**Kick-off: desk robot arm in a fabric sleeve**

A firm that hires out exhibition equipment wants a small robot arm to show how fabric sleeves protect painting robots. Its units run eight hours a day on stands and training courses, where visitors grab and block them. We expect to build 100 a year. It is a middle-priced product: cost matters, but so does surviving the season.

We need a five-axis desk arm with a two-finger gripper, covered by a fabric sleeve from its base to its hand.

**Work**
- Hold 100 g for as long as asked with the arm level and at full stretch.
- Reach at least 340 mm from shoulder axis to fingertips, with the gripper open or shut.
- Base and wrist roll: 160° in all. Shoulder: 65° each way from upright. Elbow and wrist pitch: 80° each way from straight.
- Turn any joint through 90° in half a second, unloaded.
- Grip anything from a card to a 45 mm box.

**Fit**
- The firm's tables have four holes for M4 screws, on 100 × 90 mm.
- Room on the table is 170 mm wide and 150 mm deep, including controls and the supply plug, but not its cords.
- Mass: 1 kg at most, without the supply.
- The firm's supplies give 6 V DC and end in XT60 plugs. Draw no more than 76 W, even with everything blocked.
- Courses teach the arm from a PC through a USB-B lead.

**Use and care**
- Dry, dusty indoor rooms.
- A joint that is held fast must not damage its drive.
- Anyone at the table must be able to stop the arm, and it must not start again by itself.
- The sleeve must shed no lint, must not hold the joints back, and must come off for washing without tools.
- The firm's workshop must be able to change a worn motor with hand tools.

Processes and suppliers are open.

The designer's answer:

## What full stretch asks of the joints

The worst steady case is the arm level, with 100 g between the pads. With links of 100 and 110 mm and 92 mm from wrist to gripper gears, the load sits 367 mm from the shoulder: 0.1 × 9.81 × 0.367 = 0.36 N m. The arm's own weight adds more. My estimates, still to be tested, are 1.09 N m at the shoulder, 0.65 at the elbow and 0.27 at the wrist.

The worst short case is a visitor blocking a joint. The servo's stall torque then sizes the structure. A joint forced round bears more; the model has no slip clutch, and the gears' strength has to be worked out.

## Where the motors go

| Choice | Option | What decides |
|---|---|---|
| Elbow drive | **Servo in the elbow** | Full torque at every angle |
| | Servo at the shoulder, with a parallel rod | At 80° of bend the rod's lever falls to cos 80° = 17% |
| Shoulder ratio | **Strong servo, 1:1** | 90° in 0.3 s at 300°/s |
| | 1 N m servo, geared | Lasts at 0.33 N m, so needs 3.3:1; 90° takes 1 s |
| Turntable support | **Thin four-point bearing** | 3.9 N m is a couple of 68 N across its 57 mm ball circle; leads pass through its bore |
| | Servo's own output | Takes the whole tilting moment and blocks the leads' way |
| Jaws | **Parallelograms** | Pads keep their angle |
| | Single pivots, 85 mm long | Pads turn asin(22.5/85) = 15° between a card and a 45 mm box |

Hobby servos contain motor, reducer, position sensor and bridge. I take a third of stall torque, corrected to 6 V, as lasting.

| Axis | Needs, N m | Lasts at, N m | Peak, N m |
|---|---|---|---|
| Base | acceleration only | 0.33 | 1.0 |
| Shoulder | 1.09 | 4.4 × 6/6.8 ÷ 3 = 1.29 | 3.9 |
| Elbow | 0.65 | 3.2 × 6/7.4 ÷ 3 = 0.86 | 2.6 |
| Wrist pitch | 0.27 | 0.33 | 1.0 |
| Wrist roll | off-centre loads only | 0.13 | 0.4 |

## A turntable that doesn't hang on its servo

The 50.8 × 63.5 × 6.35 mm bearing carries weight and tilt. Its inner ring presses onto a milled acetal clamp, 0.04 mm tight, so no printed size enters that fit. The outer ring sits in a milled seat in the printed housing, under a cap. The servo's horn floats 0.4 mm on its spline without a centre screw: servo and bearing can't fight over height.

## Links built round their servos

Each link is a hollow box 25 mm wide with 1.8 mm walls, parted at the servo's ears. The rear half holds the next servo; the front half is driven by the previous one. At shoulder, elbow and wrist pitch, a 624 bearing opposite the horn makes the joint a fork, so the servo's output isn't bent.

Printed plastic creeps under screw heads. At shoulder and elbow a 1.5 mm aluminium plate spreads the four horn screws' force over 248 mm². At 12 MPa that is 3.0 kN. With an assumed friction of 0.12 at 7 mm radius, on two faces, it holds 5.0 N m when new, against the 3.9 N m peak. If creep takes a quarter of the 5.0 N m, the screws bear on the web at 3.9 / (4 × 0.007 × 3 × 2.8) = 17 MPa; wear to be tested.

The roll servo has no second bearing. Its output carries the hand's bending, of which the payload makes 0.1 N m. That keeps the wrist short, and this servo will probably wear first.

## From a card to a box

One mini servo turns the right crank, and 20-tooth gears of module 1 turn the left one. Cranks and guide links are 26 mm long. At 62° the pads' tips stand 2 × (10 + 26 sin 62° − 6.5) = 53 mm apart.

The grip is weakest near shut: 0.133 / (2 × 0.026) = 2.6 N a jaw. Two pads then need a friction of 0.98 / 5.1 = 0.19 to hold 100 g, which rubber gives.

The pads' tips meet at −8°. The last 4° bend each springy tine by 1.9 mm, so a card is pressed too. A stiff prong backs the tine under larger loads.

## Cloth that must fold, turn and come off

The sleeve is lint-free knitted polyester, 520 mm long for 345 mm of arm. With shoulder, elbow and wrist bent 75°, 90° and 90° the same way, cloth 38 mm off the axes needs 4.45 × 38 = 169 mm more on the outside. The spare is 175 mm. The ranges asked for need 3.93 × 38 = 149 mm.

A hem fixed to the box would take up the base's twist. Instead its elastic draws in under a bead on the turntable and turns with it. The cuff's elastic lies in a groove round the hand, which also keeps cloth off the gears. Both ends pull off by hand.

## Materials for 100 sets

| Pieces | Material | Process | What it asks of the shape |
|---|---|---|---|
| Box, housing, cap, turntable, tower, link halves, wrist halves, hand hub | ABS | Filament printing; bearing seats milled | Flat bed faces, gabled openings, layers along the links |
| Bearing clamp, palm, cranks, guide links, fingers | Acetal | Milled from plate | Flat pieces, one or two set-ups |
| Pivot bushes, idler spacers | Brass C360 | Turned | Both ends faced |
| Floor plate, horn plates | Aluminium 5052-H32 | Laser-cut | One 1.5 mm sheet |
| Finger pads | NBR | Sawn from sleeving | Constant section |
| Controller board | FR4 | Etched and soldered | Two layers |

Moulding would need twelve tools for the ABS shapes alone, for 100 shots a year each. Servos, horns, bearings, sockets, screws, the label and the sleeve are bought.

## Blocked joints, stops and leads

All six servos stalled would draw 12.6 A at 6 V, or 75.6 W, and on a supply 5% high 12.6 × 1.05 × 6.3 = 83 W. So a limiter on the board reads the arm's whole input in a shunt, and throttles the servo supply to hold it to 12 A at most. Each channel has a resetting fuse against short circuits and a current shunt against stalls. The controller backs a blocked joint off. If the mean current stays high, which takes about 2 s of stall, a latched alert cuts the servo supply by itself. A toggle switch on the box's left side cuts the same supply, and no pulses follow until the arm is told to start.

Five servo leads run down the rear of the links and through the bearing's bore. They cross each pitch joint on its axis, with a bow on each side, so bending asks little length. Loops in the box let the base turn.

## Building and repairing it

The turntable unit goes onto the box first, and the base servo goes in from below. Tower, upper arm, forearm, wrist and gripper follow. The leads are plugged in, the floor plate closes the box, and the sleeve goes on last. To change a servo in the arm, the workshop unscrews the robot from the table, opens the floor plate to unplug the servo, removes the sleeve, cuts the ties, and takes off the next link and any cover over the servo. The openings pass the servo plugs.

## Check against the brief

| Target | Verdict |
|---|---|
| 100 g held at full stretch | To be tested warm; 18% spare at the shoulder by estimate |
| Reach 340 mm | Met: 376 mm open, 389 mm shut |
| Joint ranges | Met by the joints: base and roll 180°, shoulder ±75°, elbow and pitch ±90°; to be tested in the sleeve |
| 90° in 0.5 s | 0.3 s by the servos' unloaded speed; acceleration on the base's 1.0 N m to be worked out; to be tested in the sleeve |
| Card to 45 mm | Opening met, 53 mm; grip on a card to be tested |
| Table holes | Met: four M4 standoffs on 100 × 90 mm |
| 170 × 150 mm | Met: 151 × 134 mm over switch lever and plug |
| 1 kg | Budget 780 g; the pieces add up to about 890 g by estimate; to be weighed |
| 6 V, XT60, USB-B | Met: 6 V rail, both sockets at the rear |
| 76 W | Hangs on the board's limit, which includes its own small draw: 12 × 6.3 = 75.6 W on a supply assumed 5% high, which the firm has yet to confirm; if it is higher, the limit must drop. It costs a little torque when everything is blocked; to be tested |
| Blocked joint unharmed | To be tested |
| Season of eight-hour days | Not shown: needs an endurance run, and a second roll bearing if that servo fails |
| Stop, no self-restart | Provided on the left; needs a second switch if it can't be reached from the right; to be tested |
| Sleeve: no lint, no tools | Lint-free cloth, elastic ends; the pull over the gripper and on the joints to be tested |
| Motor change with hand tools | Met; needs new cable ties, and a KK 254 plug crimped on |
| Cost | Not costed |

Weak spots still open:
- The servos have no brakes, so the arm sinks when stopped. The firm must be asked if that will do; otherwise shoulder and elbow need brakes.
- Nothing is sealed; the sleeve is the only guard against dust, and leaves gripper and vented box bare: they need covers if a dust test fails.
- Unscrewed, the arm tips at full stretch: its weight and load hold it with about 0.99 × 9.81 × 0.0455 = 0.44 N m against 1.09. The table screws are not optional, and a label on the box's front wall says so.

design.py (build123d, millimetres) builds the pieces and their assembly, and ends with product, the parts list, where each made piece names the folder of its shop programs. Its other words: bodies: what moves as one, the first standing still; joins: how the copies of a body hold; joints: a tree, each at 0 in the pose drawn; loops: pins that close a linkage; couples: gears, screws, belts and cables; cables: drawn only; order: each copy with the way it comes from, and how far; show: about six seconds of the product at work; stands: false if it is held, hung or bolted down; mounted: what a wall, door or bench holds; slings: cloth or cord fast to two bodies; in_place: wound, tied or threaded where it sits; yearly: how many are made in a year; spec: the ratings, loads, sizes and flows of such a product; drives: what moves each axis; tools: tool points with their payload. Part 1 of 3:

FILE: design.py
"""Five-axis desk robot arm with a two-finger gripper, dressed in a knitted polyester sleeve.

Links and gripper pieces are drawn lying flat: x across, y along the link, z along the joint's axis toward the front.
"""

import math
from bisect import bisect
from typing import NamedTuple

from build123d import *


# ---------------------------------------------------------------- axes and pose
SHOULDER_Z = 118
UPPER_ARM, FOREARM, HAND = 100, 110, 92  # axis to axis; the hand to its gear hubs
SHOULDER_LEAN, ELBOW_BEND, WRIST_BEND, ROLL, CRANK_OUT = 41, -82, 37, 22, 34
SHOULDER_SWING, SWING = 75, 90  # each way from upright or straight
CRANK_SHUT, CRANK_OPEN = -12, 62  # the pads meet at -8, and the rest of the way bends the tines
PAYLOAD_KG = 0.1

# ---------------------------------------------------------------- holes
M3, M3_CLEAR, M3_INSERT, M3_HEAD_ROOM = 3, 3.4, 4, 6.2
M4, M4_PIVOT, M4_INSERT = 4, 4.1, 5
M3_CLOSE = 3.1  # drilled, where screws carry a horn's torque
PILOT_29, CLEAR_29 = 2.3, 3.2  # for tapping screws
LEAD_IN = 0.4
PLAY = 0.25  # round a servo's case, and behind the palm
PILOT_PLAY = 0.1  # round a spigot

# ---------------------------------------------------------------- base box
BOX_W, BOX_H, BOX_LIFT = 128, 48, 0.7
BOX_D, BOX_WALL, BOX_TOP = 120, 2.1, 2.3
TREAD_PITCH, TREAD_L, TREAD_W, TREAD_H = 9, 6.5, 1.6, 0.5
BOX_HOLE_R, EAR_ROOM = 29.5, 1  # for the leads, and for the base servo, which goes in from below
TOP_RIB_T, TOP_RIB_H, TOP_RIB_SPAN = 1.8, 5, 9  # a pair beside each of the housing's screws takes the arm's moment to the walls
POST_R, POST_H, POST_SCREW = 11, 7.5, (57.5, 53.5)  # corner posts
FOOT_D, FOOT_H, FOOT_AT = 10, 3, (45.5, 52.5)
FLOOR_T, FLOOR_PLAY, FLOOR_CORNER = 1.5, 0.3, 2
TABLE_HOLES = (100, 90)  # four M4 clinch standoffs, set from above: screws through the table draw them down onto it, and their heads into the plate
TABLE_NUT_D, TABLE_NUT_L, STANDOFF_D, STANDOFF_H = 7.1, 4, 4.2, 6
VENT_W, VENT_PITCH = 6.5, 9
VENTS = [((0, -28), 50, 9), ((0, 27.5), 36, 9), *[((x, y), length, 2) for x in (-50.5, 50.5) for y, length in ((-19, 34), (22, 28))]]  # middle, length and count of each row
SWITCH_Y, SWITCH_Z, SWITCH_HOLE = 20, 22, 6.2
LEVER_CAP_D, LEVER_CAP_BORE, LEVER_CAP_L, LEVER_CAP_AT = 5, 2.9, 13, 4.6  # its pale rubber cap, from the lever's pivot
CORD_D = 3.5
LABEL_W, LABEL_H, LABEL_T, LABEL_Z = 60, 18, 0.2, (BOX_H + BOX_LIFT) / 2  # on the front wall, which has no tread there

# ---------------------------------------------------------------- controller board
BOARD_W, BOARD_T, BOARD_CORNER, BOARD_Y = 84, 1.6, 3, 27.5
BOARD_REAR, BOARD_FRONT = 30, 38  # its edges, from the middle of its screws
BOARD_HOLES, BOARD_HOLE = (76, 48), 3.2
PIN_PITCH, PIN, PIN_HOLE, PIN_H, PIN_TAIL = 2.54, 0.64, 1.2, 10.7, 3.4  # KK 254 headers and plugs, 4 A
HEADER_D, HEADER_BAR, HEADER_WALL, HEADER_H, PLUG_W, PLUG_H = 5.8, 3.2, 1, 11.7, 8.1, 12.7
HEADER_Y, HEADER_PITCH, HEADER_GAP, HEADERS_LEFT = -8.5, 9.5, 13, 4  # the base servo's lead rises through the gap in the row
VOLTS = 6
STALL_AMPS = {"gripper": 1, "roll": 1, "pitch": 2, "elbow": 3.2, "shoulder": 3.4, "base": 2}  # at 6 V, in the order of the headers
SUPPLY_X, USB_X, STOP_AT = 21, -25, (-36.5, -32.5)  # the sockets' mouths are flush with the rear edge
XT_W, XT_H, XT_L, XT_REACH, XT_KEY, XT_WALL, XT_DEPTH = 15.6, 8.3, 18.3, 16.4, 2.6, 1, 7.5  # XT60 socket; its reach is from legs to mouth
XT_PITCH, XT_PIN, XT_HOLE, XT_GRIP = 7.2, 3.5, 2.7, 16
USB_W, USB_H, USB_L, USB_REACH, USB_MOUTH = 12.1, 11, 16.5, 15, (8.45, 7.78, 9)  # USB-B socket
USB_PINS, USB_PIN_HOLE, USB_LEGS, USB_LEG_HOLE = (2.5, 2), 0.9, (6.02, 4.71), 2.3
WINDOW_PLAY = 0.6  # round each socket; the notches in the box's rear wall are open to the rim, and so print without a bridge
LEAD_D = 1.3  # thickness of a flat servo lead

# ---------------------------------------------------------------- turntable
TABLE_TOP, TABLE_R, TABLE_SKIN, TABLE_EDGE = 75, 46.5, 2, 1
SKIRT_WALL, SKIRT_GAP, BEAD_R, BEAD_H, BEAD_SLOPE = 1.4, 0.6, 49, 0.6, 3
SLEW_BORE, SLEW_D, SLEW_W, SLEW_RING = 50.8, 63.5, 6.35, 2.2  # four-point thin-section bearing, 2 x 2.5 x 0.25 inch
SLEW_Z, SLEW_PRESS, SLEW_LAP, SEAT_WALL = 62.8, 0.04, 1.5, 2.3  # its underside; shoulders, clamp and cap lap over one ring each
CLAMP_GAP = 0.2  # so that clamp and cap bear on the rings first
CLAMP_T, CLAMP_SCREW_R, CLAMP_BOSS_D, SPOKE_W, SOCKET_SLIP, WINDOW_R = 2.5, 19, 6.6, 10, 0.8, 1.7
CAP_T, CAP_SKIRT, CAP_SKIRT_H = 3, 1.4, 3
KEY_T, KEY_H, KEY_PLAY, KEY_LEAD = 2, 17, 0.15, 1  # two cheeks on the housing take one leg of the cap between them before the bearing enters its seat
BOLT_R, BOLTS, BOLT_START, BOSS_D, INSERT_DEPTH = 38, 5, 90, 8, 7.5  # the same screws hold the housing on the box and draw the cap down
PIN_D, PIN_L, PIN_SEAT = 3, 12, 2.95
DOWEL_ANGLES, DOWEL_OUT, DOWEL_BOSS_H, DOWEL_ROOM = (54, 198), 4, 5.9, 4.7
FRAME_W, FRAME_H, FRAME_R, FRAME_PLAY, WEB_T, WEB_Y = 28, 7.5, 19.5, 0.5, 2, -6  # the leads swing round the frame's end, as far as the web
HORN_FLOAT = 0.4  # the base horn slides on its spline and has no centre screw: the bearing alone sets the turntable's height
TABLE_HUB_R, TABLE_BOSS_H, SHORT_INSERT_DEPTH = 12, 5.4, 4.6
LEAD_SLOT, LEAD_SLOT_Y, LEAD_NOTCH_H = (16, 7.4), 18, 9  # passes a plug beside four leads
TOWER_FOOT_W, TOWER_FOOT_T, TOWER_SCREW_X, TOWER_SCREW_YS = 54, 4, 21, (-3, 12)
GUSSET_T, GUSSET_H, TENON_W, TENON_H = 3, 28, 5, 2

# ---------------------------------------------------------------- links and their joints
LINK_W, LINK_WALL, LINK_EDGE = 25, 1.8, 2.5
NOSE_R, NOSE_HALF, EAR_Z = 19.5, 22.5, 10  # the nose holds the next servo; the halves part at its ears
FORK_OUT, FORK_FRONT, FORK_REAR, FORK_DEPTH = 30, 25, 23, 21
TAPER_FROM, TAPER_TO, TAPER_BLEND = 24, 48, 20
EAR_BLOCK, EAR_BLOCK_H = 9, 9
EAR_SPREAD = 0.5  # the ear screws stand this far out in their wide holes, which leaves wall beside the lead's slot
BOOT_SLOT, BOOT_SLOT_R, LEAD_WAY = (7, 3.1), 1.2, 4.8  # boot and lead pass through the ear block as the servo goes in
TIP_WINDOW_W, TIP_WINDOW_H = 14, 8.8  # the lead turns back in it
CRUSH_W, CRUSH_H, CRUSH_LEAD, CRUSH_FROM_END = 2.5, 11.5, 1.5, 3.2  # four ribs hold the servo's case against its torque, without play
BEARING_D, BEARING_W, BEARING_RING, BEARING_LIP, BEARING_SEAT = 13, 5, 6.9, 10.5, 12.92  # 624
IDLER_BOSS_D, IDLER_BOSS_H = 10.5, 5.3
SPACER_D, SPACER_NECK, SPACER_NECK_L, SPACER_BORE = 9.5, 6.6, 0.8, 4.2
CROSS_X, CROSS_FORK, CROSS_NOSE, CROSS_BOSS = 6, 28.5, 45, 9.6  # cross screws, from the fork's and the nose's axis
SPIGOT_D, SPIGOT_H, SPIGOT_PLAY, CROSS_GRIP = 6.6, 1.6, 0.35, 4
SIDE_VENT_L, SIDE_VENT_H, SIDE_VENT_AT = 24, 22, (-11, -4)  # lets the servo's heat out
LEAD_WINDOW, LEAD_WINDOW_AT, LEAD_SIDE = (9, 10), (3.5, -20), 7.5
TIE_W, TIE_T, TIE_SPAN, TIE_LOOP = 2.5, 1, 8, 1.5
TIE_NOSE, TIE_FORK, TIE_WRIST = 28.5, 38, 30.5
BOW_NOSE, BOW_FORK = 13, 8.5  # the leads' slack lies in a bow on each side of a joint
WRIST_W, WRIST_TOP, WRIST_TOP_FRONT = 22, 42, 15
CHEEK_SCREW, CHEEK_BOSS_D, CHEEK_BOSS_H, CHEEK_LUG_T, CHEEK_SPIGOT_D, CHEEK_SPIGOT_H = (12.7, 36), 8, 7.5, 2.2, 5.2, 1.2
WRIST_WINDOW, WRIST_WINDOW_Y = (9, 6.4), 23.8  # passes the roll servo's plug

# ---------------------------------------------------------------- gripper
PLATE_T, LEVER_T = 6, 5.5  # palm and fingers; cranks and guide links
MODULE, TEETH, PRESSURE_ANGLE, BACKLASH = 1, 20, 20, 0.15
RIGHT_GAPS, LEFT_GAPS = (144, 8), (135, 9)  # first tooth gap, and how many
CRANK_L, EYE_R, GUIDE_W, GUIDE_OFFSET = 26, 4.5, 7, (18, -1.5)
CRANK_HUB_D, CRANK_HUB_H, CRANK_SEAT = 9.5, 2, 4.3
BUSH_D, BUSH_PLAY, BUSH_FLANGE_D, BUSH_FLANGE_T, BUSH_END_PLAY, BUSH_CHAMFER = 5.5, 0.1, 8, 0.7, 0.15, 0.3
PALM_TOP, PALM_EDGE = 14.5, 3
PALM_HIP = (28, -15)
PALM_WINDOW, PALM_WINDOW_AT = (17, 13), (-11.5, -15.5)
PALM_BOTTOM, PALM_FOOT_W, PALM_SCREW_X, PALM_SCREW_Y = -30.5, 41, 16.5, -27
FINGER_TIP = 62
PRONG = [(5.4, 4), (5.4, 8), (9, 17), (7.1, 29), (7, FINGER_TIP), (3.5, FINGER_TIP), (4, 15)]  # the stiff outer prong
NECK = [(-1.6, 11), (-1.6, 6), (-2, 0)]  # from the tine down to the foot
PAD_AT, PAD_LEAN = (-1, 17), 4.5
PAD_L, PAD_T, PAD_W, PAD_R = 45, 4.2, 5.5, 1.2
PAD_WALL, PAD_STRETCH = 0.7, (0.4, 0.5)  # the pad is a rubber sleeve, drawn slack; a springy tine stretches it by so much in thickness and width
TINE_L, TINE_EDGE, TINE_EDGE_FROM, TINE_POINT = 44.5, 0.4, 2, (0.7, 2)  # its edges are broken, and its point leads the pad on
BARBS, BARB_H, BARB_RAMP = (18, 27, 36), 0.3, 3  # on the tine's back
EAR_SPACER_D, EAR_SPACER_L = 6, 4
HUB_D, HUB_WEB, LUG_W, LUG_T, LUG_H, REAR_LUG_W, REAR_LUG_T, REAR_LUG_H = 22, 2.6, 8.5, 6, 7.6, 6, 2.6, 5.6
COLLAR_HALF, COLLAR_FRONT, COLLAR_REAR, COLLAR_H, COLLAR_WALL, COLLAR_SPOKE = 25.5, 18, 33, 10.4, 1.3, 2  # round the palm's foot and the gripper's lead
GROOVE_Z, GROOVE_W, GROOVE_DEPTH, GROOVE_LAND = 3.6, 4.2, 1.5, 0.6  # for the cuff's elastic


# ---------------------------------------------------------------- servos and horns
class Servo(NamedTuple):
    length: float
    width: float
    corner: float
    ears: float  # length over the ears
    ear_w: float
    ear_t: float
    hole_x: float
    hole_y: float
    hole: float
    up: float  # case above and below the ears' underside
    down: float
    axis: float  # from the nearer end
    collar: float
    collar_h: float
    lead_end: int
    boot: float  # how far the lead's rubber boot stands out

    @property
    def mid(self):
        return self.axis - self.length / 2

    @property
    def holes(self):
        return [(self.mid + x * self.hole_x / 2, y) for x in (-1, 1) for y in sorted({-self.hole_y / 2, self.hole_y / 2})]

    @property
    def spline_top(self):
        return self.up + self.collar_h + SPLINE_H

    @property
    def lead(self):
        return (self.mid + self.lead_end * (self.length / 2 + self.boot), 0, 4 - self.down)


STANDARD = Servo(40.4, 20, 1, 54.5, 20, 2.5, 49.5, 10, 4.4, 10, 26.7, 10.1, 13, 1.6, 1, 3)
MINI = Servo(32.3, 16.8, 1.5, 44.5, 11, 2.2, 38.5, 0, 3.2, 8, 21.5, 8.4, 11.5, 1.5, -1, 0)
BOOT_W, BOOT_H = 6, 3.6
SPLINE_D, SPLINE_TEETH, SPLINE_H, SPLINE_GRIP, SPLINE_THREAD = 5.9, 25, 3.8, 3.3, 4.8  # 25T servo spline
HORN_D, HORN_T, HORN_WEB, HORN_HUB, HORN_SCREW_R = 20, 3, 1.8, 9, 7
CHEEK_WEB = 2.8  # on a horn
HORN_PLATE_T = 1.5  # at shoulder and elbow it spreads the screws' force over the whole web
ARM_HORN_HUB, ARM_HORN_REACH, ARM_HORN_TIP, ARM_HORN_T, ARM_HORN_WEB = 8.4, 13, 4.4, 1.5, 1.2

# ---------------------------------------------------------------- sleeve
# Knitted cloth, sewn to a tapered pattern with one seam along it, and 520 long for 345 of arm. Both ends are fast by elastic: the hem under the turntable's bead,
# the turned cuff in the groove of the hand's collar. Between them it hangs loose on the links, and its folds are the spare cloth that a joint draws on.
# It is put on with the gripper shut and the roll in mid-range.
SLEEVE_L, SLEEVE_GIRTHS = 520, (320, 240, 190)  # slack: round the turntable, along the links, at the cuff
CLOTH, CLOTH_GRAMS = 1, 0.07  # its mass is for a millimetre of height as it lies, 25 g in all
HEM_H, HEM_SQUEEZE = 4, 1  # turned in round an elastic band that is 70 wide when slack
ELASTIC_T, ELASTIC_SQUEEZE, ELASTIC_PLAY = 2.4, 0.4, 0.2  # the cuff's band in its casing, 120 round when slack and 160 in the groove
SLEEVE_ROWS = [  # height, left, right, front, rear, fullness (2 is an ellipse), shift of the deepest line
    (53, -49.5, 49.5, 49.5, 49.5, 2, 0), (57, -50.5, 50.5, 50.5, 50.5, 2, 0), (66, -50, 50.5, 49.5, 49.5, 2, 0), (74, -49.5, 50, 47.2, 47.2, 2, 0),
    (81, -48.5, 48.5, 46.5, 46.5, 2, 0), (88, -46.5, 44, 45, 45, 2, 0), (97, -41, 41, 40, 41, 2.1, 0), (104, -35, 36, 37, 38, 2.2, 0),
    (113, -34, 36, 36, 38, 2.4, 0), (121, -35, 37, 36, 38, 2.5, 0), (131, -31, 43, 36, 38, 2.6, 0), (138, -25, 47, 35, 37, 2.7, 0),
    (145, -12, 53, 34, 36, 2.8, 0), (152, -3, 59, 31, 33, 2.8, 0), (156, 1, 62, 29.5, 31, 3, -1), (160, 7, 66, 25.5, 25.5, 2.3, 0),
    (164, 13, 71, 25.5, 26, 2.2, -3), (170, 18, 80, 30, 31.5, 2.6, -2), (180, 24, 89, 35, 37, 2.7, 0), (188, 31, 94, 36, 39, 2.8, 0),
    (194, 34, 96, 37, 39, 3, 0), (201, 34, 92, 37, 39, 3.2, 0), (208, 30, 89, 37, 39, 3.3, 0), (217, 23, 81, 36, 38, 3.3, 0),
    (226, 16, 74, 33, 35, 3.4, -4), (236, 3, 69, 25, 25, 2.4, -11), (241, 0, 66, 26, 26, 2.3, -9), (246, -4, 64, 28.5, 29.5, 2.6, -10),
    (252, -7, 60, 32, 33, 3, -4), (257, -13, 54, 34, 35, 3, 0), (262, -18, 42, 36, 37, 3.1, 0), (269, -24, 36, 37, 38, 3.4, 0),
    (275, -27, 32, 37, 38, 3.4, 0), (286, -28, 31, 37, 38, 3.4, 0), (294, -28, 29, 37, 38, 3.3, 0), (301, -26, 23, 35, 38, 3.3, 0),
    (307, -26, 19, 29.5, 38, 3, -3), (312, -28, 19, 23, 34.3, 2.4, -5.5), (317, -31, 19, 21.5, 33.2, 1.9, -4.5), (324, -34, 19, 22, 36, 2.5, -1),
    (334, -40, 17, 23.5, 36.5, 2.5, -3.5), (339, -40.5, 16.8, 22.5, 35.5, 2.2, -4), (344, -41, 16.5, 22.5, 38, 2.6, -1), (351, -41, 18, 21, 37, 2.7, 0), (358, -41, 18, 20, 36, 2.2, -2),
    (364, -40, 18, 20, 34.5, 2.2, 0)]
FOLDS = [
    ((-49, 72), (-3, 63), (52, 60), 1.6, 2), ((-33, 73), (10, 70), (48, 68), 1.6, 2), ((-49, 81), (-10, 75), (51, 75), 1.6, 2),
    ((-42, 90), (-10, 81), (48, 81), 2, 2), ((-46, 94), (-4, 89), (47, 87), 2, 2), ((-28, 103), (5, 97), (42, 92), 1.8, 2),
    ((-42, 100), (-30, 105), (-13, 104), 1.8, 2), ((-18, 108), (9, 107), (41, 102), 2, 2), ((8, 135), (20, 133), (33, 127), 1.2, 2),
    ((1, 139), (15, 142), (30, 141), 1.2, 3), ((10, 159), (36, 155), (63, 161), 3, 3), ((21, 171), (34, 167), (55, 165), 3, 2.6),
    ((20, 171), (56, 178), (90, 187), 3, 2.4), ((40, 191), (64, 190), (98, 188), 3, 2.3), ((31, 205), (44, 201), (68, 197), 2, 2),
    ((39, 208), (63, 205), (90, 199), 2.5, 2.3), ((14, 225), (27, 224), (50, 219), 2, 2), ((5, 232), (36, 231), (74, 220), 4, 2.3),
    ((2, 249), (27, 245), (66, 239), 3, 2.2), ((-14, 262), (24, 256), (63, 255), 3.5, 2.3), ((-15, 271), (8, 277), (32, 290), 2.5, 3.2),
    ((-17, 284), (2, 293), (27, 302), 3.5, 3), ((-26, 316), (-16, 309), (1, 303), 1.5, 3.2), ((-16, 328), (-6, 323), (5, 320), 2, 2.8),
    ((-34, 326), (-23, 332), (-10, 327), 2.5, 3.5)]
LONG_FOLDS = [((302, 7), (328, 5), (354, 4), 1.2, 3), ((256, -12), (272, -21), (296, -22), 0.8, 3)]  # (z, x)
# The sleeve has no ring seams: it is drawn as it lies, in stretches that each follow one link or fold at one joint
STRETCHES = {"foot": (53, 72), "shoulder": (72, 160.5), "upper band": (160.5, 164), "elbow": (164, 236.5), "forearm band": (236.5, 242),
             "wrist": (242, 311), "wrist band": (311, 314), "neck": (314, 350.5)}
CUFF_AT, CUFF_SLANT, CUFF_H = (-11.5, 357.5), 10, 14
RING_STEP, RING_POINTS = 2, 24  # the net that the cloth's surface is laid through

# ---------------------------------------------------------------- sizes that follow
LOW = (Align.CENTER, Align.CENTER, Align.MIN)
HIGH = (Align.CENTER, Align.CENTER, Align.MAX)
FLOOR_TOP = FOOT_H + FLOOR_T
BOARD_Z = FOOT_H + STANDOFF_H
BOARD_SCREWS = [(x * BOARD_HOLES[0] / 2, y * BOARD_HOLES[1] / 2) for x in (-1, 1) for y in (-1, 1)]
HEADERS = [(side * (HEADER_GAP / 2 + k * HEADER_PITCH), HEADER_Y) for side, ks in ((-1, range(HEADERS_LEFT)[::-1]), (1, range(len(STALL_AMPS) - HEADERS_LEFT))) for k in ks]
SUPPLY_AT, USB_AT = (SUPPLY_X, BOARD_REAR - XT_REACH), (USB_X, BOARD_REAR - USB_REACH)  # between the first legs
SOCKET_WINDOWS = [(x, 0, w + 2 * WINDOW_PLAY, 2 * (BOARD_Z + BOARD_T + h + WINDOW_PLAY)) for x, w, h in ((SUPPLY_X, XT_W, XT_H), (USB_X, USB_W, USB_H))]  # centred on the table
BASE_EAR_Z = BOX_H - STANDARD.ear_t
BASE_HORN_Z = BASE_EAR_Z + STANDARD.spline_top + HORN_FLOAT
SLEW_TOP, CLAMP_Z = SLEW_Z + SLEW_W, SLEW_Z - CLAMP_T
CLAMP_H, BASE_HORN_SEAT = SLEW_TOP - CLAMP_GAP - CLAMP_Z, BASE_HORN_Z + HORN_WEB - CLAMP_Z  # from the clamp's underside
CLAMP_DECK = BASE_HORN_SEAT + CHEEK_WEB
SPIGOT_R, SPIGOT_BORE_R, INNER_LAP_R = (SLEW_BORE + SLEW_PRESS) / 2, SLEW_BORE / 2 - SEAT_WALL, SLEW_BORE / 2 + SLEW_LAP
SEAT_R, HOUSING_R, OUTER_LAP_R = (SLEW_D - SLEW_PRESS) / 2, SLEW_D / 2 + SEAT_WALL, SLEW_D / 2 - SLEW_LAP
HOUSING_H, CAP_LEG = SLEW_TOP - CLAMP_GAP - BOX_H, SLEW_TOP - BOX_H - FRAME_H - CLAMP_GAP
TOWER_H = SHOULDER_Z - TABLE_TOP
TOWER_SCREWS = [(x * TOWER_SCREW_X, y) for x in (-1, 1) for y in TOWER_SCREW_YS]
BOLT_ANGLES = [BOLT_START + k * 360 / BOLTS for k in range(BOLTS)]
HEM_Z, HEM_R = SLEEVE_ROWS[0][0], SLEEVE_ROWS[0][2] - CLOTH
WRIST_PARTING = MINI.axis + PLAY
CHEEK_SCREWS = [(side * CHEEK_SCREW[0], CHEEK_SCREW[1]) for side in (-1, 1)]
TAPER = math.degrees(math.atan2(FORK_OUT - NOSE_HALF, TAPER_TO - TAPER_FROM))
HUB_Z = WRIST_TOP + MINI.spline_top + HORN_WEB
HUB_T = HAND + PALM_BOTTOM - HUB_Z
GEAR_X = MODULE * TEETH / 2
LEVER_Z = PLATE_T / 2 + BUSH_FLANGE_T
GRIP_EAR_Z = -(PLATE_T / 2 + EAR_SPACER_L + MINI.ear_t)
HORN_POCKET = GRIP_EAR_Z + MINI.spline_top + ARM_HORN_WEB - LEVER_Z
SPACER_L = FORK_OUT - BEARING_W - NOSE_HALF
BUSH_L = BUSH_FLANGE_T + LEVER_T + BUSH_END_PLAY
TINE_T, TINE_W = PAD_T - 2 * PAD_WALL + PAD_STRETCH[0], PAD_W - 2 * PAD_WALL + PAD_STRETCH[1]
EAR_SCREWS = [(x, y + math.copysign(EAR_SPREAD, y)) for x, y in STANDARD.holes]


def polar(r, angle):
    return (r * math.cos(math.radians(angle)), r * math.sin(math.radians(angle)))


def four(x, y):
    return [(a * x, b * y) for a in (-1, 1) for b in (-1, 1)]


def along_link(points, length):
    """Points of a servo whose output lies at that length along a link, its long end toward the link's root."""
    return [(-y, length + x) for x, y in points]


DIAGONALS = [45 + 90 * k for k in range(4)]
HORN_SCREWS = [polar(HORN_SCREW_R, a) for a in DIAGONALS]
CLAMP_SCREWS = [polar(CLAMP_SCREW_R, a) for a in DIAGONALS]
DOWELS = [polar(BOLT_R, a) for a in DOWEL_ANGLES]
HOUSING_SCREWS = [polar(BOLT_R, a) for a in BOLT_ANGLES]
XT_LEGS = [(side * XT_PITCH / 2, 0) for side in (-1, 1)]
USB_CONTACTS = [(side * USB_PINS[0] / 2, y) for side in (-1, 1) for y in (0, USB_PINS[1])]
USB_SHELL_LEGS = [(side * USB_LEGS[0], USB_LEGS[1]) for side in (-1, 1)]


def round_holes(points, d, z0, z1):
    """Drills the piece in work between two levels."""
    with Locations(*[(x, y, min(z0, z1)) for x, y in points]):
        Cylinder(d / 2, abs(z1 - z0), align=LOW, mode=Mode.SUBTRACT)


# ================================================================ base
def tread(width, height):
    """Slanted lozenges in rows that lean left and right in turn, on a face of that size."""
    step = TREAD_PITCH / 2
    nx, ny = int((width - TREAD_L) / 2 / step), int((height - 0.75 * TREAD_L) / 2 / step)
    with BuildSketch(mode=Mode.PRIVATE) as lozenge:
        with BuildLine():
            ThreePointArc((-TREAD_L / 2, 0), (0, TREAD_W / 2), (TREAD_L / 2, 0))
            ThreePointArc((TREAD_L / 2, 0), (0, -TREAD_W / 2), (-TREAD_L / 2, 0))
        make_face()
    return [Location((i * step, j * step, 0), 45 if j % 2 else -45) * lozenge.face() for i in range(-nx, nx + 1) for j in range(-ny, ny + 1) if (i + j) % 2 == 0]


def make_base_box():
    inside_w, inside_d, ceiling = BOX_W - 2 * BOX_WALL, BOX_D - 2 * BOX_WALL, BOX_H - BOX_TOP
    mid = (BOX_H + BOX_LIFT) / 2
    with BuildPart() as box:
        with Locations((0, 0, mid)):
            Box(BOX_W, BOX_D, BOX_H - BOX_LIFT)
        Box(inside_w, inside_d, ceiling, align=LOW, mode=Mode.SUBTRACT)
        with BuildPart():  # corner posts for the floor plate
            with Locations(*[(x, y, FLOOR_TOP) for x, y in four(inside_w / 2, inside_d / 2)]):
                Cylinder(POST_R, POST_H, align=LOW)
                with Locations((0, 0, POST_H)):
                    Cone(POST_R, 0, 1.4 * POST_R, align=LOW)
            Box(inside_w, inside_d, ceiling, align=LOW, mode=Mode.INTERSECT)
        with BuildPart():  # ribs under the top
            with Locations(*[Rot(0, 0, angle) * Pos(BOX_HOLE_R, side * TOP_RIB_SPAN / 2, ceiling) for angle in BOLT_ANGLES for side in (-1, 1)]):
                Box(BOX_W / 2, TOP_RIB_T, TOP_RIB_H, align=(Align.MIN, Align.CENTER, Align.MAX))
            Box(inside_w, inside_d, ceiling, align=LOW, mode=Mode.INTERSECT)
        round_holes(four(*POST_SCREW), M3_INSERT, FLOOR_TOP, FLOOR_TOP + POST_H)
        with Locations(*[(x, y, BOX_H) for x, y in DOWELS]):  # blind seats keep the dowels off the board
            Cylinder(BOSS_D / 2, DOWEL_BOSS_H, align=HIGH)
        round_holes([(0, 0)], 2 * BOX_HOLE_R, ceiling, BOX_H)
        with BuildSketch(Plane.XY.offset(ceiling)):
            with Locations((0, STANDARD.mid)):
                RectangleRounded(STANDARD.ear_w + 2 * EAR_ROOM, STANDARD.ears + 2 * EAR_ROOM, 2 * EAR_ROOM)
        extrude(amount=BOX_TOP, mode=Mode.SUBTRACT)
        round_holes(HOUSING_SCREWS, M3_CLEAR, ceiling, BOX_H)
        round_holes(DOWELS[:1], PIN_D + 2 * PILOT_PLAY, BOX_H - DOWEL_ROOM, BOX_H)
        with BuildSketch(Plane.XY.offset(BOX_H)):  # the second dowel only clocks the housing
            with Locations(DOWELS[1]):
                SlotCenterToCenter(1, PIN_D + 2 * PILOT_PLAY, rotation=sum(DOWEL_ANGLES) / 2 + 90)
        extrude(amount=-DOWEL_ROOM, mode=Mode.SUBTRACT)
        with BuildSketch(Plane.YZ.offset(-BOX_W / 2)):
            with Locations((SWITCH_Y, SWITCH_Z)):
                Circle(SWITCH_HOLE / 2)
        extrude(amount=BOX_WALL, mode=Mode.SUBTRACT)
        with BuildSketch(Plane.XZ.offset(-BOX_D / 2)):  # notches for the supply's and the USB plug
            for x, z, w, h in SOCKET_WINDOWS:
                with Locations((x, z)):
                    RectangleRounded(w, h, WINDOW_PLAY)
        extrude(amount=BOX_WALL, mode=Mode.SUBTRACT)
        sides = []
        for normal, reach, width, fittings in (((0, -1, 0), BOX_D / 2, BOX_W, [(0, LABEL_Z, LABEL_W, LABEL_H)]), ((0, 1, 0), BOX_D / 2, BOX_W, [(-x, *rest) for x, *rest in SOCKET_WINDOWS]),
                                               ((1, 0, 0), BOX_W / 2, BOX_D, []), ((-1, 0, 0), BOX_W / 2, BOX_D, [(-SWITCH_Y, SWITCH_Z, TREAD_PITCH, TREAD_PITCH)])):
            side = Plane(Vector(normal) * reach + Vector(0, 0, mid), x_dir=(-normal[1], normal[0], 0), z_dir=normal)
            sides += [side * face for face in tread(width, BOX_H - BOX_LIFT)
                      if all(2 * abs(face.position.X - u) > w + TREAD_L or 2 * abs(face.position.Y + mid - z) > h + TREAD_L for u, z, w, h in fittings)]
        # the tread on the top is sunk, so that this face can lie on the printer's bed
        top = [Pos(0, 0, BOX_H) * face for face in tread(BOX_W, BOX_D) if face.position.length > BOLT_R + (BOSS_D + TREAD_L) / 2 + 2]
        extrude(top, amount=-TREAD_H, mode=Mode.SUBTRACT, clean=False)
        extrude(sides, amount=TREAD_H, clean=False)
    return box.part


def make_floor_plate():
    with BuildPart() as plate:
        with BuildSketch():
            RectangleRounded(BOX_W - 2 * (BOX_WALL + FLOOR_PLAY), BOX_D - 2 * (BOX_WALL + FLOOR_PLAY), FLOOR_CORNER)
            with Locations(*four(*POST_SCREW)):
                Circle(M3_CLEAR / 2, mode=Mode.SUBTRACT)
            with GridLocations(*TABLE_HOLES, 2, 2):
                Circle(TABLE_NUT_D / 2, mode=Mode.SUBTRACT)
            with Locations(*[(x, y + BOARD_Y) for x, y in BOARD_SCREWS]):
                Circle(STANDOFF_D / 2, mode=Mode.SUBTRACT)
            for middle, length, count in VENTS:
                with Locations(middle), GridLocations(VENT_PITCH, 0, count, 1):
                    SlotOverall(length, VENT_W, rotation=90, mode=Mode.SUBTRACT)
        extrude(amount=FLOOR_T)
    return plate.part


def make_controller_board():
    with BuildPart() as board:
        with BuildSketch():
            with Locations((0, (BOARD_REAR - BOARD_FRONT) / 2)):
                RectangleRounded(BOARD_W, BOARD_REAR + BOARD_FRONT, BOARD_CORNER)
            with Locations(*BOARD_SCREWS):
                Circle(BOARD_HOLE / 2, mode=Mode.SUBTRACT)
            with Locations(*HEADERS), GridLocations(PIN_PITCH, 0, 3, 1):
                Circle(PIN_HOLE / 2, mode=Mode.SUBTRACT)
            for socket, legs, d in ((SUPPLY_AT, XT_LEGS, XT_HOLE), (USB_AT, USB_CONTACTS, USB_PIN_HOLE), (USB_AT, USB_SHELL_LEGS, USB_LEG_HOLE)):
                with Locations(socket), Locations(*legs):
                    Circle(d / 2, mode=Mode.SUBTRACT)
        extrude(amount=BOARD_T)
    return board.part


def lobes(angles, root, radius=BOLT_R, d=BOSS_D):
    """Bosses on a circle, each tied to the ring at that root."""
    with BuildSketch(mode=Mode.PRIVATE) as outline:
        with Locations(*[Rot(0, 0, angle) * Pos(radius, 0) for angle in angles]):
            Circle(d / 2)
            with Locations(((root - radius) / 2, 0)):
                Rectangle(abs(root - radius), d)
    return outline.sketch


def make_turntable_housing():
    """A ring that seats the bearing's outer ring, with a frame under which the base servo hangs; its underside is at z = 0."""
    shoulder, tail = SLEW_Z - BOX_H, STANDARD.mid - STANDARD.ears / 2 - 1.5
    with BuildPart() as housing:
        with BuildSketch(Plane.XZ):
            Polygon((SEAT_R, 0), (HOUSING_R, 0), (HOUSING_R, HOUSING_H - LEAD_IN), (HOUSING_R - LEAD_IN, HOUSING_H), (SEAT_R + LEAD_IN, HOUSING_H), (SEAT_R, HOUSING_H - LEAD_IN),
                    (SEAT_R, shoulder), (OUTER_LAP_R, shoulder), (OUTER_LAP_R, shoulder - 1), (SEAT_R, shoulder - 1 - SLEW_LAP), align=None)
        revolve(axis=Axis.Z)
        extrude(lobes(BOLT_ANGLES, SEAT_R), amount=FRAME_H)
        extrude(lobes(DOWEL_ANGLES, SEAT_R), amount=PIN_L - DOWEL_OUT + WEB_T)
        with BuildSketch(Plane.XZ.offset(-BOLT_R)):  # the key's cheeks, at the rear leg
            inner, outer = BOSS_D / 2 + KEY_PLAY, BOSS_D / 2 + KEY_PLAY + KEY_T
            Polygon((0, 0), (outer, 0), (outer, KEY_H), (inner + KEY_LEAD, KEY_H), (inner, KEY_H - 2 * KEY_LEAD), (inner, FRAME_H), (0, FRAME_H), align=None)
            mirror(about=Plane.YZ)
        extrude(amount=BOLT_R - SEAT_R)
        with BuildSketch():  # the servo's frame
            Circle(FRAME_R)
            Rectangle(FRAME_W, -tail, align=(Align.CENTER, Align.MAX))
            Rectangle(FRAME_W, -2 * tail, mode=Mode.INTERSECT)
        extrude(amount=FRAME_H)
        with BuildSketch():  # a web braces it against the servo's torque
            Circle(HOUSING_R - 1)
            with Locations((0, WEB_Y)):
                Rectangle(2 * HOUSING_R, HOUSING_R, align=(Align.CENTER, Align.MAX), mode=Mode.INTERSECT)
        extrude(amount=WEB_T)
        with BuildSketch():  # the servo finds its place by its spline before its screws are tightened
            with Locations((0, STANDARD.mid)):
                RectangleRounded(STANDARD.width + 2 * FRAME_PLAY, STANDARD.length + 2 * FRAME_PLAY, STANDARD.corner + FRAME_PLAY)
        extrude(amount=FRAME_H + FRAME_PLAY, mode=Mode.SUBTRACT)
        round_holes(along_link(STANDARD.holes, 0), PILOT_29, 0, FRAME_H + FRAME_PLAY)
        round_holes(HOUSING_SCREWS, M3_CLEAR, 0, FRAME_H)
        round_holes(DOWELS, PIN_SEAT, 0, PIN_L - DOWEL_OUT)
    return housing.part


def make_bearing_cap():
    """Holds the outer ring down with its lip, whose underside is at z = 0; the housing's screws pull on its legs, any one of which fits the housing's key."""
    bore = HOUSING_R + PILOT_PLAY
    with BuildPart() as cap:
        with Locations((0, 0, CAP_T)):
            Cylinder(bore + CAP_SKIRT, CAP_T + CAP_SKIRT_H, align=HIGH)
        extrude(Pos(0, 0, CAP_T) * lobes(BOLT_ANGLES, OUTER_LAP_R + 1), amount=-CAP_T - CAP_LEG)
        round_holes([(0, 0)], 2 * bore, -CAP_LEG, 0)
        round_holes([(0, 0)], 2 * OUTER_LAP_R, 0, CAP_T)
        round_holes(HOUSING_SCREWS, M3_INSERT, -CAP_LEG, INSERT_DEPTH - CAP_LEG)
    return cap.part


def clamp_windows():
    """Between the clamp's spokes; the leads pass through the rear one."""
    with BuildSketch(mode=Mode.PRIVATE) as windows:
        Circle(SPIGOT_BORE_R)
        Circle(TABLE_HUB_R, mode=Mode.SUBTRACT)
        for angle in DIAGONALS[:2]:
            Rectangle(SLEW_D, SPOKE_W, rotation=angle, mode=Mode.SUBTRACT)
        fillet(windows.vertices(), WINDOW_R)
    return windows.sketch


def clamp_sockets():
    """Radial slots for the turntable's bosses: they centre and key it, however much it has shrunk."""
    with BuildSketch(mode=Mode.PRIVATE) as sockets:
        with PolarLocations(CLAMP_SCREW_R - SOCKET_SLIP / 4, len(DIAGONALS), DIAGONALS[0]):
            SlotCenterToCenter(SOCKET_SLIP, CLAMP_BOSS_D + 2 * PILOT_PLAY)
    return sockets.sketch


def make_bearing_clamp():
    """Cut from solid, so that the bearing's spigot and the horn's recess hold their size and share an axis. Its flange draws the inner ring up against the turntable; its underside is at z = 0."""
    with BuildPart() as clamp:
        Cylinder(SPIGOT_R, CLAMP_H, align=LOW)
        chamfer(clamp.edges().sort_by(Axis.Z)[-1], LEAD_IN)
        Cylinder(INNER_LAP_R, CLAMP_T, align=LOW)
        round_holes([(0, 0)], 2 * SPIGOT_BORE_R, CLAMP_DECK, CLAMP_H)
        extrude(clamp_windows(), amount=CLAMP_DECK, mode=Mode.SUBTRACT)
        extrude(Pos(0, 0, BASE_HORN_SEAT) * clamp_sockets(), amount=CHEEK_WEB, mode=Mode.SUBTRACT)
        horn_seat(BASE_HORN_SEAT, 0, CLAMP_DECK, centre=M3_CLEAR, holes=M3_CLOSE)
        round_holes(CLAMP_SCREWS, M3_CLEAR, 0, BASE_HORN_SEAT)
    return clamp.part


def make_turntable():
    """A cup over the housing, its top face at z = 0, that stands on the bearing's inner ring. The sleeve's hem draws in under the bead of its skirt and turns with it."""
    shoulder, end, rim, bead = SLEW_TOP - TABLE_TOP, CLAMP_Z + BASE_HORN_SEAT + 2 * CLAMP_GAP - TABLE_TOP, BOX_H + SKIRT_GAP - TABLE_TOP, HEM_Z + HEM_H - TABLE_TOP
    with BuildPart() as table:
        with BuildSketch(Plane.XZ):  # all but the skirt's rim
            Polygon((0, 0), (0, -TABLE_SKIN), (SPIGOT_BORE_R, -TABLE_SKIN), (SPIGOT_BORE_R, shoulder),
                    (INNER_LAP_R, shoulder), (INNER_LAP_R, -TABLE_SKIN), (TABLE_R - SKIRT_WALL, -TABLE_SKIN), (TABLE_R - SKIRT_WALL, rim), (TABLE_R, rim),
                    (TABLE_R, bead), (BEAD_R, bead), (BEAD_R, bead + BEAD_H), (TABLE_R, bead + BEAD_H + BEAD_SLOPE), (TABLE_R, -TABLE_EDGE), (TABLE_R - TABLE_EDGE, 0), align=None)
        revolve(axis=Axis.Z)
        with BuildPart() as bosses:  # for the clamp's screws; their ends lie in its sockets
            with Locations(*CLAMP_SCREWS):
                Cylinder(CLAMP_BOSS_D / 2, -end, align=HIGH)
            chamfer(bosses.edges().group_by(Axis.Z)[0], LEAD_IN)
        extrude(lobes(DIAGONALS, SPIGOT_BORE_R + 1, CLAMP_SCREW_R, CLAMP_BOSS_D), amount=-TABLE_BOSS_H)
        with Locations(*TOWER_SCREWS):
            Cylinder(BOSS_D / 2, TABLE_BOSS_H, align=HIGH)
        round_holes(CLAMP_SCREWS, PILOT_29, end, end + INSERT_DEPTH)
        round_holes(TOWER_SCREWS, M3_INSERT, -SHORT_INSERT_DEPTH, 0)
        with BuildSketch():
            with Locations((0, LEAD_SLOT_Y)):
                RectangleRounded(*LEAD_SLOT, 2)
            with Locations(*[(x * TOWER_SCREW_X, NOSE_HALF - GUSSET_T / 2) for x in (-1, 1)]):  # for the tower's tenons
                Rectangle(TENON_W + 2 * PILOT_PLAY, GUSSET_T + 2 * PILOT_PLAY)
        extrude(amount=-TABLE_SKIN, mode=Mode.SUBTRACT)
    return table.part


# ================================================================ links
def horn_seat(seat, inner, outer, centre=M3_HEAD_ROOM, holes=M3_CLEAR):
    """A recess that centres a disc horn, and the holes for its screws."""
    round_holes([(0, 0)], HORN_D + 2 * PILOT_PLAY, inner, seat)
    with Locations((0, 0, inner)):
        Cone(HORN_D / 2 + PILOT_PLAY + LEAD_IN, HORN_D / 2 + PILOT_PLAY, LEAD_IN, align=LOW, mode=Mode.SUBTRACT)
    round_holes([(0, 0)], centre, seat, outer)
    round_holes(HORN_SCREWS, holes, seat, outer)


def bearing_seat():
    """The idler bearing's seat in a rear cheek, with its shoulder."""
    round_holes([(0, 0)], BEARING_LIP, -FORK_OUT, -FORK_REAR)
    round_holes([(0, 0)], BEARING_SEAT, -FORK_OUT, BEARING_W - FORK_OUT)
    with Locations((0, 0, -FORK_OUT)):
        Cone(BEARING_SEAT / 2 + LEAD_IN, BEARING_SEAT / 2, LEAD_IN, align=LOW, mode=Mode.SUBTRACT)


def tie_slots(place):
    with Locations(place):
        with GridLocations(TIE_SPAN + 1.6 * TIE_T, 0, 2, 1):
            Box(1.6 * TIE_T, TIE_W + 0.7, 2 * LINK_WALL + 2, mode=Mode.SUBTRACT)


def nose_tie(length):
    return Pos(0, length - TIE_NOSE, -NOSE_HALF)


FORK_TIE = Pos(0, TIE_FORK, (TIE_FORK - TAPER_FROM) * math.tan(math.radians(TAPER)) - FORK_OUT) * Rot(TAPER, 0, 0)
WRIST_TIE = Pos(0, TIE_WRIST, -FORK_OUT) * Rot(0, 0, 180)


def nose_outline(root, length, wall=0):
    """A bar from root to the round nose about the servo's output."""
    with BuildSketch(mode=Mode.PRIVATE) as outline:
        with Locations((0, length)):
            Circle(NOSE_R - wall)
            Rectangle(2 * NOSE_R, length - root, align=(Align.CENTER, Align.MAX))
        Rectangle(LINK_W - 2 * wall, 4 * (abs(root) + length), mode=Mode.INTERSECT)
        if not wall:
            fillet(outline.vertices().filter_by(lambda v: v.Y > length + 1), 2 * LINK_EDGE)
    return outline.sketch


def link_side(length, wall=0):
    """The link from the side: as deep as the fork at its root, and drawn in to the nose."""
    slip = wall * math.tan(math.radians(TAPER / 2))
    edge = [(-LINK_W, FORK_OUT - wall), (TAPER_FROM - slip, FORK_OUT - wall), (TAPER_TO - slip, NOSE_HALF - wall), (length + LINK_W, NOSE_HALF - wall)]
    with BuildSketch(Plane.YZ, mode=Mode.PRIVATE) as side:
        Polygon(*[(y, -z) for y, z in edge], *edge[::-1], align=None)
        fillet(side.vertices().filter_by(lambda v: 0 < v.X < length), TAPER_BLEND)
    return side.sketch


def link_shell(length):
    """The hollow link with its fork, before it is parted."""
    with BuildPart(mode=Mode.PRIVATE) as shell:
        with BuildSketch():
            add(nose_outline(0, length))
            Circle(LINK_W / 2)
        extrude(amount=FORK_OUT, both=True)
        extrude(link_side(length), amount=LINK_W, both=True, mode=Mode.INTERSECT)
        fillet([e for e in shell.edges() if min(abs(v.Z) for v in e.vertices()) > EAR_Z and e.vertices()[0].Z * e.vertices()[-1].Z > 0
                and (e.geom_type != GeomType.LINE or abs((e % 0).X) < 0.5)], LINK_EDGE)
        with BuildPart(mode=Mode.SUBTRACT):
            extrude(nose_outline(FORK_DEPTH + LINK_WALL, length, LINK_WALL), amount=FORK_OUT, both=True)
            extrude(link_side(length, LINK_WALL), amount=LINK_W, both=True, mode=Mode.INTERSECT)
        with Locations((0, FORK_DEPTH, -FORK_REAR)):
            Box(2 * LINK_W, 2 * LINK_W, FORK_REAR + FORK_FRONT, align=(Align.CENTER, Align.MAX, Align.MIN), mode=Mode.SUBTRACT)
    return shell.part


def servo_bed(length):
    """Fits a nose out: blocks under the servo's ears, ribs beside its case, the idler's boss and the way out for the lead."""
    near, far = length + STANDARD.axis + PLAY, length + STANDARD.axis - STANDARD.length - PLAY
    with BuildPart() as blocks:
        with BuildSketch(Plane.YZ):
            Polygon((near, EAR_Z), (near, EAR_Z - EAR_BLOCK_H), (near + EAR_BLOCK, EAR_Z - EAR_BLOCK_H - EAR_BLOCK), (near + EAR_BLOCK, EAR_Z), align=None)
            Polygon((far, EAR_Z), (far - EAR_BLOCK, EAR_Z), (far - EAR_BLOCK, EAR_Z - EAR_BLOCK_H), (far - LINK_WALL, EAR_Z - EAR_BLOCK_H - EAR_BLOCK),
                    (far - LINK_WALL, LINK_WALL / 2 - NOSE_HALF), (far, LINK_WALL / 2 - NOSE_HALF), align=None)
        extrude(amount=LINK_W, both=True)
        extrude(nose_outline(far - EAR_BLOCK, length, LINK_WALL / 2), amount=NOSE_HALF, both=True, mode=Mode.INTERSECT)
    add(blocks.part)
    case, wall = STANDARD.width / 2, LINK_W / 2 - LINK_WALL
    for y in (near - CRUSH_FROM_END, far + CRUSH_FROM_END):
        with BuildSketch(Plane.XZ.offset(-y)) as ribs:
            Polygon((wall, EAR_Z), (case, EAR_Z - CRUSH_LEAD), (case, EAR_Z + CRUSH_LEAD - CRUSH_H), (wall, EAR_Z - CRUSH_H), align=None)
            mirror(about=Plane.YZ)
        extrude(ribs.sketch, amount=CRUSH_W / 2, both=True)
    with Locations((0, length, -NOSE_HALF)):
        Cylinder(IDLER_BOSS_D / 2, IDLER_BOSS_H, align=LOW)
    round_holes([(0, length)], M4_INSERT, -NOSE_HALF, IDLER_BOSS_H - NOSE_HALF)
    round_holes(along_link(EAR_SCREWS, length), PILOT_29, EAR_Z + 1 - EAR_BLOCK_H, EAR_Z)
    with BuildSketch(Plane.XY.offset(EAR_Z)) as slot:  # the boot passes here as the servo goes in, with the lead hanging from its end
        with Locations((0, near)):
            RectangleRounded(BOOT_SLOT[0], 2 * BOOT_SLOT[1], BOOT_SLOT_R)
            RectangleRounded(LEAD_WAY, 2 * (length + NOSE_R - LINK_WALL - near), BOOT_SLOT_R / 2)
    extrude(slot.sketch, amount=-EAR_BLOCK_H - EAR_BLOCK, mode=Mode.SUBTRACT)
    with BuildSketch(Plane.XZ.offset(-near)) as tip:  # gabled, to print without support
        half, floor = TIP_WINDOW_W / 2, LINK_EDGE - NOSE_HALF
        Polygon((-half, floor), (half, floor), (half, floor + TIP_WINDOW_H), (0, floor + TIP_WINDOW_H + half), (-half, floor + TIP_WINDOW_H), align=None)
    extrude(tip.sketch, amount=-NOSE_R, mode=Mode.SUBTRACT)
    with BuildSketch(Plane.XY.offset(-NOSE_HALF)) as window:
        with Locations((LEAD_WINDOW_AT[0], length + LEAD_WINDOW_AT[1])):
            RectangleRounded(*LEAD_WINDOW, 2)
    extrude(window.sketch, amount=LINK_WALL, mode=Mode.SUBTRACT)
    tie_slots(nose_tie(length))
    with BuildSketch(Plane.YZ) as vent:  # gabled, to print without support
        with Locations((length + SIDE_VENT_AT[0], SIDE_VENT_AT[1])):
            half, foot, eaves = SIDE_VENT_L / 2, -SIDE_VENT_H / 2, (SIDE_VENT_H - SIDE_VENT_L) / 2
            Polygon((-half, foot), (half, foot), (half, eaves), (0, -foot), (-half, eaves), align=None)
        fillet(vent.vertices(), 2)
    extrude(vent.sketch, amount=LINK_W, both=True, mode=Mode.SUBTRACT)


def cross_screws(length):
    return [(CROSS_X, CROSS_FORK), (-CROSS_X, length - CROSS_NOSE)]


def cross_bosses(length, toward):
    """Bosses from the parting face to the skin."""
    with BuildPart() as bosses:
        with BuildSketch(Plane.XY.offset(EAR_Z)):
            with Locations(*cross_screws(length)):
                Circle(CROSS_BOSS / 2)
        extrude(amount=toward * 2 * FORK_OUT)
        extrude(link_side(length, LINK_WALL / 2), amount=LINK_W, both=True, mode=Mode.INTERSECT)
    add(bosses.part)


def link_rear(length):
    """The idler's half of a link: it carries the next servo in its nose."""
    with BuildPart() as half:
        add(link_shell(length))
        split(bisect_by=Plane.XY.offset(EAR_Z), keep=Keep.BOTTOM)
        cross_bosses(length, -1)
        round_holes(cross_screws(length), SPIGOT_D + SPIGOT_PLAY, EAR_Z - SPIGOT_H, EAR_Z)
        round_holes(cross_screws(length), M3_INSERT, EAR_Z - SPIGOT_H - INSERT_DEPTH, EAR_Z)
        servo_bed(length)
        bearing_seat()
        tie_slots(FORK_TIE)
    return half.part

def link_front(length):
    """The horn's half of a link: it is driven at its cheek and hoods the next servo."""
    hood = length + STANDARD.axis + PLAY
    with BuildPart() as half:
        add(link_shell(length))
        split(bisect_by=Plane.XY.offset(EAR_Z), keep=Keep.TOP)
        with Locations((0, hood, 0)):  # the nose's tip stays open over the ear screws
            Box(2 * LINK_W, LINK_W, 2 * FORK_OUT, align=(Align.CENTER, Align.MIN, Align.CENTER), mode=Mode.SUBTRACT)
        cross_bosses(length, 1)
        with Locations(*[(x, y, EAR_Z) for x, y in cross_screws(length)]):
            Cylinder(SPIGOT_D / 2, SPIGOT_H, align=HIGH)
        chamfer(half.edges().group_by(Axis.Z)[0], LEAD_IN)
        round_holes(cross_screws(length), M3_CLEAR, EAR_Z - SPIGOT_H, FORK_OUT)
        round_holes(cross_screws(length), M3_HEAD_ROOM, EAR_Z - SPIGOT_H + CROSS_GRIP, FORK_OUT)
        with BuildSketch(Plane.XY.offset(NOSE_HALF)):  # window for the servo's collar and gear cover
            with Locations((0, length - STANDARD.collar / 4)):
                SlotCenterToCenter(STANDARD.collar / 2, STANDARD.collar + 1, rotation=90)
        extrude(amount=-LINK_WALL, mode=Mode.SUBTRACT)
        horn_seat(FORK_OUT - CHEEK_WEB, FORK_FRONT, FORK_OUT, holes=M3_CLOSE)
    return half.part


def make_horn_plate():
    """Lies on a link's cheek under the horn's screws."""
    with BuildPart() as plate:
        with BuildSketch():
            Circle(HORN_D / 2)
            Circle(M3_HEAD_ROOM / 2, mode=Mode.SUBTRACT)
            with Locations(*HORN_SCREWS):
                Circle(M3_CLEAR / 2, mode=Mode.SUBTRACT)
        extrude(amount=HORN_PLATE_T)
    return plate.part


def make_upper_arm_rear():
    return link_rear(UPPER_ARM)


def make_upper_arm_front():
    return link_front(UPPER_ARM)


def make_forearm_rear():
    return link_rear(FOREARM)


def make_forearm_front():
    return link_front(FOREARM)


def make_shoulder_tower():
    """A nose like the links', on a foot; the shoulder's axis is at the origin."""
    foot = TOWER_FOOT_T - TOWER_H
    with BuildPart() as tower:
        with BuildSketch(Plane.XY.offset(-NOSE_HALF)):
            add(nose_outline(foot, 0))
            with Locations((0, foot)):
                Rectangle(TOWER_FOOT_W, TOWER_FOOT_T, align=(Align.CENTER, Align.MAX))
        extrude(amount=NOSE_HALF + EAR_Z)
        with BuildSketch(Plane.XY.offset(-NOSE_HALF)):  # gussets and tenons
            Polygon((-TOWER_FOOT_W / 2, foot), (TOWER_FOOT_W / 2, foot), (LINK_W / 2, foot + GUSSET_H), (-LINK_W / 2, foot + GUSSET_H), align=None)
            with Locations(*[(x * TOWER_SCREW_X, -TOWER_H) for x in (-1, 1)]):
                Trapezoid(TENON_W, TENON_H, 82, rotation=180, align=(Align.CENTER, Align.MIN))
        extrude(amount=GUSSET_T)
        extrude(Pos(0, 0, LINK_WALL - NOSE_HALF) * nose_outline(foot, 0, LINK_WALL), amount=2 * NOSE_HALF, mode=Mode.SUBTRACT)
        servo_bed(0)
        with BuildSketch(Plane.XZ.offset(TOWER_H)):  # the leads go in here, and down through the turntable; gabled, to print without support
            half, eaves = LEAD_SLOT[0] / 2, LEAD_SLOT[1] / 2 - LEAD_SLOT_Y
            Polygon((-half, -NOSE_HALF), (half, -NOSE_HALF), (half, eaves), (0, eaves + half), (-half, eaves), align=None)
        extrude(amount=-LEAD_NOTCH_H, mode=Mode.SUBTRACT)
        with Locations(*[(x, foot, -y) for x, y in TOWER_SCREWS]):
            Cylinder(M3_CLEAR / 2, 2 * TOWER_FOOT_T, rotation=(90, 0, 0), mode=Mode.SUBTRACT)
    return tower.part


def wrist_fork():
    """A fork on the pitch servo, with the roll servo standing in its back, before it is parted at that servo's front end."""
    with BuildPart(mode=Mode.PRIVATE) as fork:
        with BuildSketch():
            Circle(LINK_W / 2)
            Polygon((-LINK_W / 2, 0), (LINK_W / 2, 0), (WRIST_W / 2, FORK_DEPTH), (WRIST_W / 2, WRIST_TOP), (-WRIST_W / 2, WRIST_TOP), (-WRIST_W / 2, FORK_DEPTH), align=None)
        extrude(amount=FORK_OUT, both=True)
        with BuildSketch(Plane.YZ):
            Polygon((TAPER_FROM, FORK_OUT), (WRIST_TOP, WRIST_TOP_FRONT), (WRIST_TOP, FORK_OUT), align=None)
        extrude(amount=LINK_W, both=True, mode=Mode.SUBTRACT)
        chamfer([e for e in fork.edges() if all(abs(v.Z) > EAR_Z for v in e.vertices()) and e.vertices()[0].Z * e.vertices()[-1].Z > 0
                 and (e.geom_type != GeomType.LINE or abs((e % 0).X) < 0.5)], 1.2)
        with Locations((0, FORK_DEPTH, -FORK_REAR)):
            Box(2 * LINK_W, 2 * LINK_W, FORK_REAR + FORK_FRONT, align=(Align.CENTER, Align.MAX, Align.MIN), mode=Mode.SUBTRACT)
        with BuildSketch(Plane.XZ.offset(-WRIST_TOP)):
            with Locations(*[(y, x) for x, y in MINI.holes]):
                Circle(PILOT_29 / 2)
        extrude(amount=8.5, mode=Mode.SUBTRACT)
    return fork.part


def make_wrist_bracket():
    """The idler's half of the wrist's fork. The roll servo slides in from the front, its lead ahead of it."""
    reach, foot = CHEEK_SCREW[0] + CHEEK_BOSS_D / 2, WRIST_PARTING - CHEEK_BOSS_H
    with BuildPart() as bracket:
        add(wrist_fork())
        split(bisect_by=Plane.XY.offset(WRIST_PARTING), keep=Keep.BOTTOM)
        with BuildPart():  # bosses for the cheek's screws, sloped underneath to print
            with Locations(*[(x, y, WRIST_PARTING) for x, y in CHEEK_SCREWS]):
                Cylinder(CHEEK_BOSS_D / 2, FORK_OUT, align=HIGH)
            with BuildSketch(Plane.XZ):
                Polygon((0, foot - reach), (reach + CHEEK_BOSS_H, WRIST_PARTING), (-reach - CHEEK_BOSS_H, WRIST_PARTING), align=None)
            extrude(amount=-WRIST_TOP, mode=Mode.INTERSECT)
        with BuildSketch(Plane.YZ):  # the servo's pocket, which runs out in the rear cheek
            rear = MINI.axis - MINI.length - PLAY
            Polygon((FORK_DEPTH - 5, WRIST_PARTING), (FORK_DEPTH - 5, rear + 3), (FORK_DEPTH - 1, rear), (WRIST_TOP, rear), (WRIST_TOP, WRIST_PARTING), align=None)
        extrude(amount=MINI.width / 2 + PLAY, both=True, mode=Mode.SUBTRACT)
        round_holes(CHEEK_SCREWS, CHEEK_SPIGOT_D + SPIGOT_PLAY, WRIST_PARTING - CHEEK_SPIGOT_H, WRIST_PARTING)
        round_holes(CHEEK_SCREWS, PILOT_29, WRIST_PARTING - CHEEK_SPIGOT_H - INSERT_DEPTH, WRIST_PARTING)
        with BuildSketch(Plane.XY.offset(-FORK_OUT)):  # the lead's way out
            with Locations((0, WRIST_WINDOW_Y)):
                RectangleRounded(*WRIST_WINDOW, 1)
        extrude(amount=FORK_OUT - FORK_REAR, mode=Mode.SUBTRACT)
        with Locations((0, TIE_WRIST, LINK_WALL - FORK_OUT)):
            Box(TIE_SPAN + 3.2 * TIE_T, TIE_W + 0.7, FORK_OUT - FORK_REAR, align=LOW, mode=Mode.SUBTRACT)
        tie_slots(WRIST_TIE)
        bearing_seat()
    return bracket.part


def make_wrist_cheek():
    """The horn's half of the wrist's fork: it goes onto the horn from the front, and closes the roll servo's pocket."""
    with BuildPart() as cheek:
        add(wrist_fork())
        split(bisect_by=Plane.XY.offset(WRIST_PARTING), keep=Keep.TOP)
        with BuildSketch(Plane.YZ):  # hollow in front of the servo
            Polygon((FORK_DEPTH, WRIST_PARTING), (FORK_DEPTH + 10, WRIST_PARTING), (FORK_DEPTH + 10, FORK_FRONT - 5), (FORK_DEPTH + 5, FORK_FRONT - 1), (FORK_DEPTH, FORK_FRONT - 1), align=None)
        extrude(amount=MINI.width / 2 + PLAY, both=True, mode=Mode.SUBTRACT)
        with Locations(*[(x, y, WRIST_PARTING) for x, y in CHEEK_SCREWS]):
            Cylinder(CHEEK_BOSS_D / 2, CHEEK_LUG_T, align=LOW)
            Cylinder(CHEEK_SPIGOT_D / 2, CHEEK_SPIGOT_H, align=HIGH)
        chamfer(cheek.edges().group_by(Axis.Z)[0], 0.3)
        round_holes(CHEEK_SCREWS, CLEAR_29, WRIST_PARTING - CHEEK_SPIGOT_H, FORK_OUT)
        round_holes(CHEEK_SCREWS, M3_HEAD_ROOM, WRIST_PARTING + CHEEK_LUG_T, FORK_OUT)
        horn_seat(FORK_OUT - CHEEK_WEB, FORK_FRONT, FORK_OUT)
    return cheek.part


def make_idler_spacer():
    with BuildPart() as spacer:
        Cylinder(SPACER_D / 2, SPACER_L - SPACER_NECK_L, align=LOW)
        Cylinder(SPACER_NECK / 2, SPACER_L, align=LOW)
        round_holes([(0, 0)], SPACER_BORE, 0, SPACER_L)
    return spacer.part
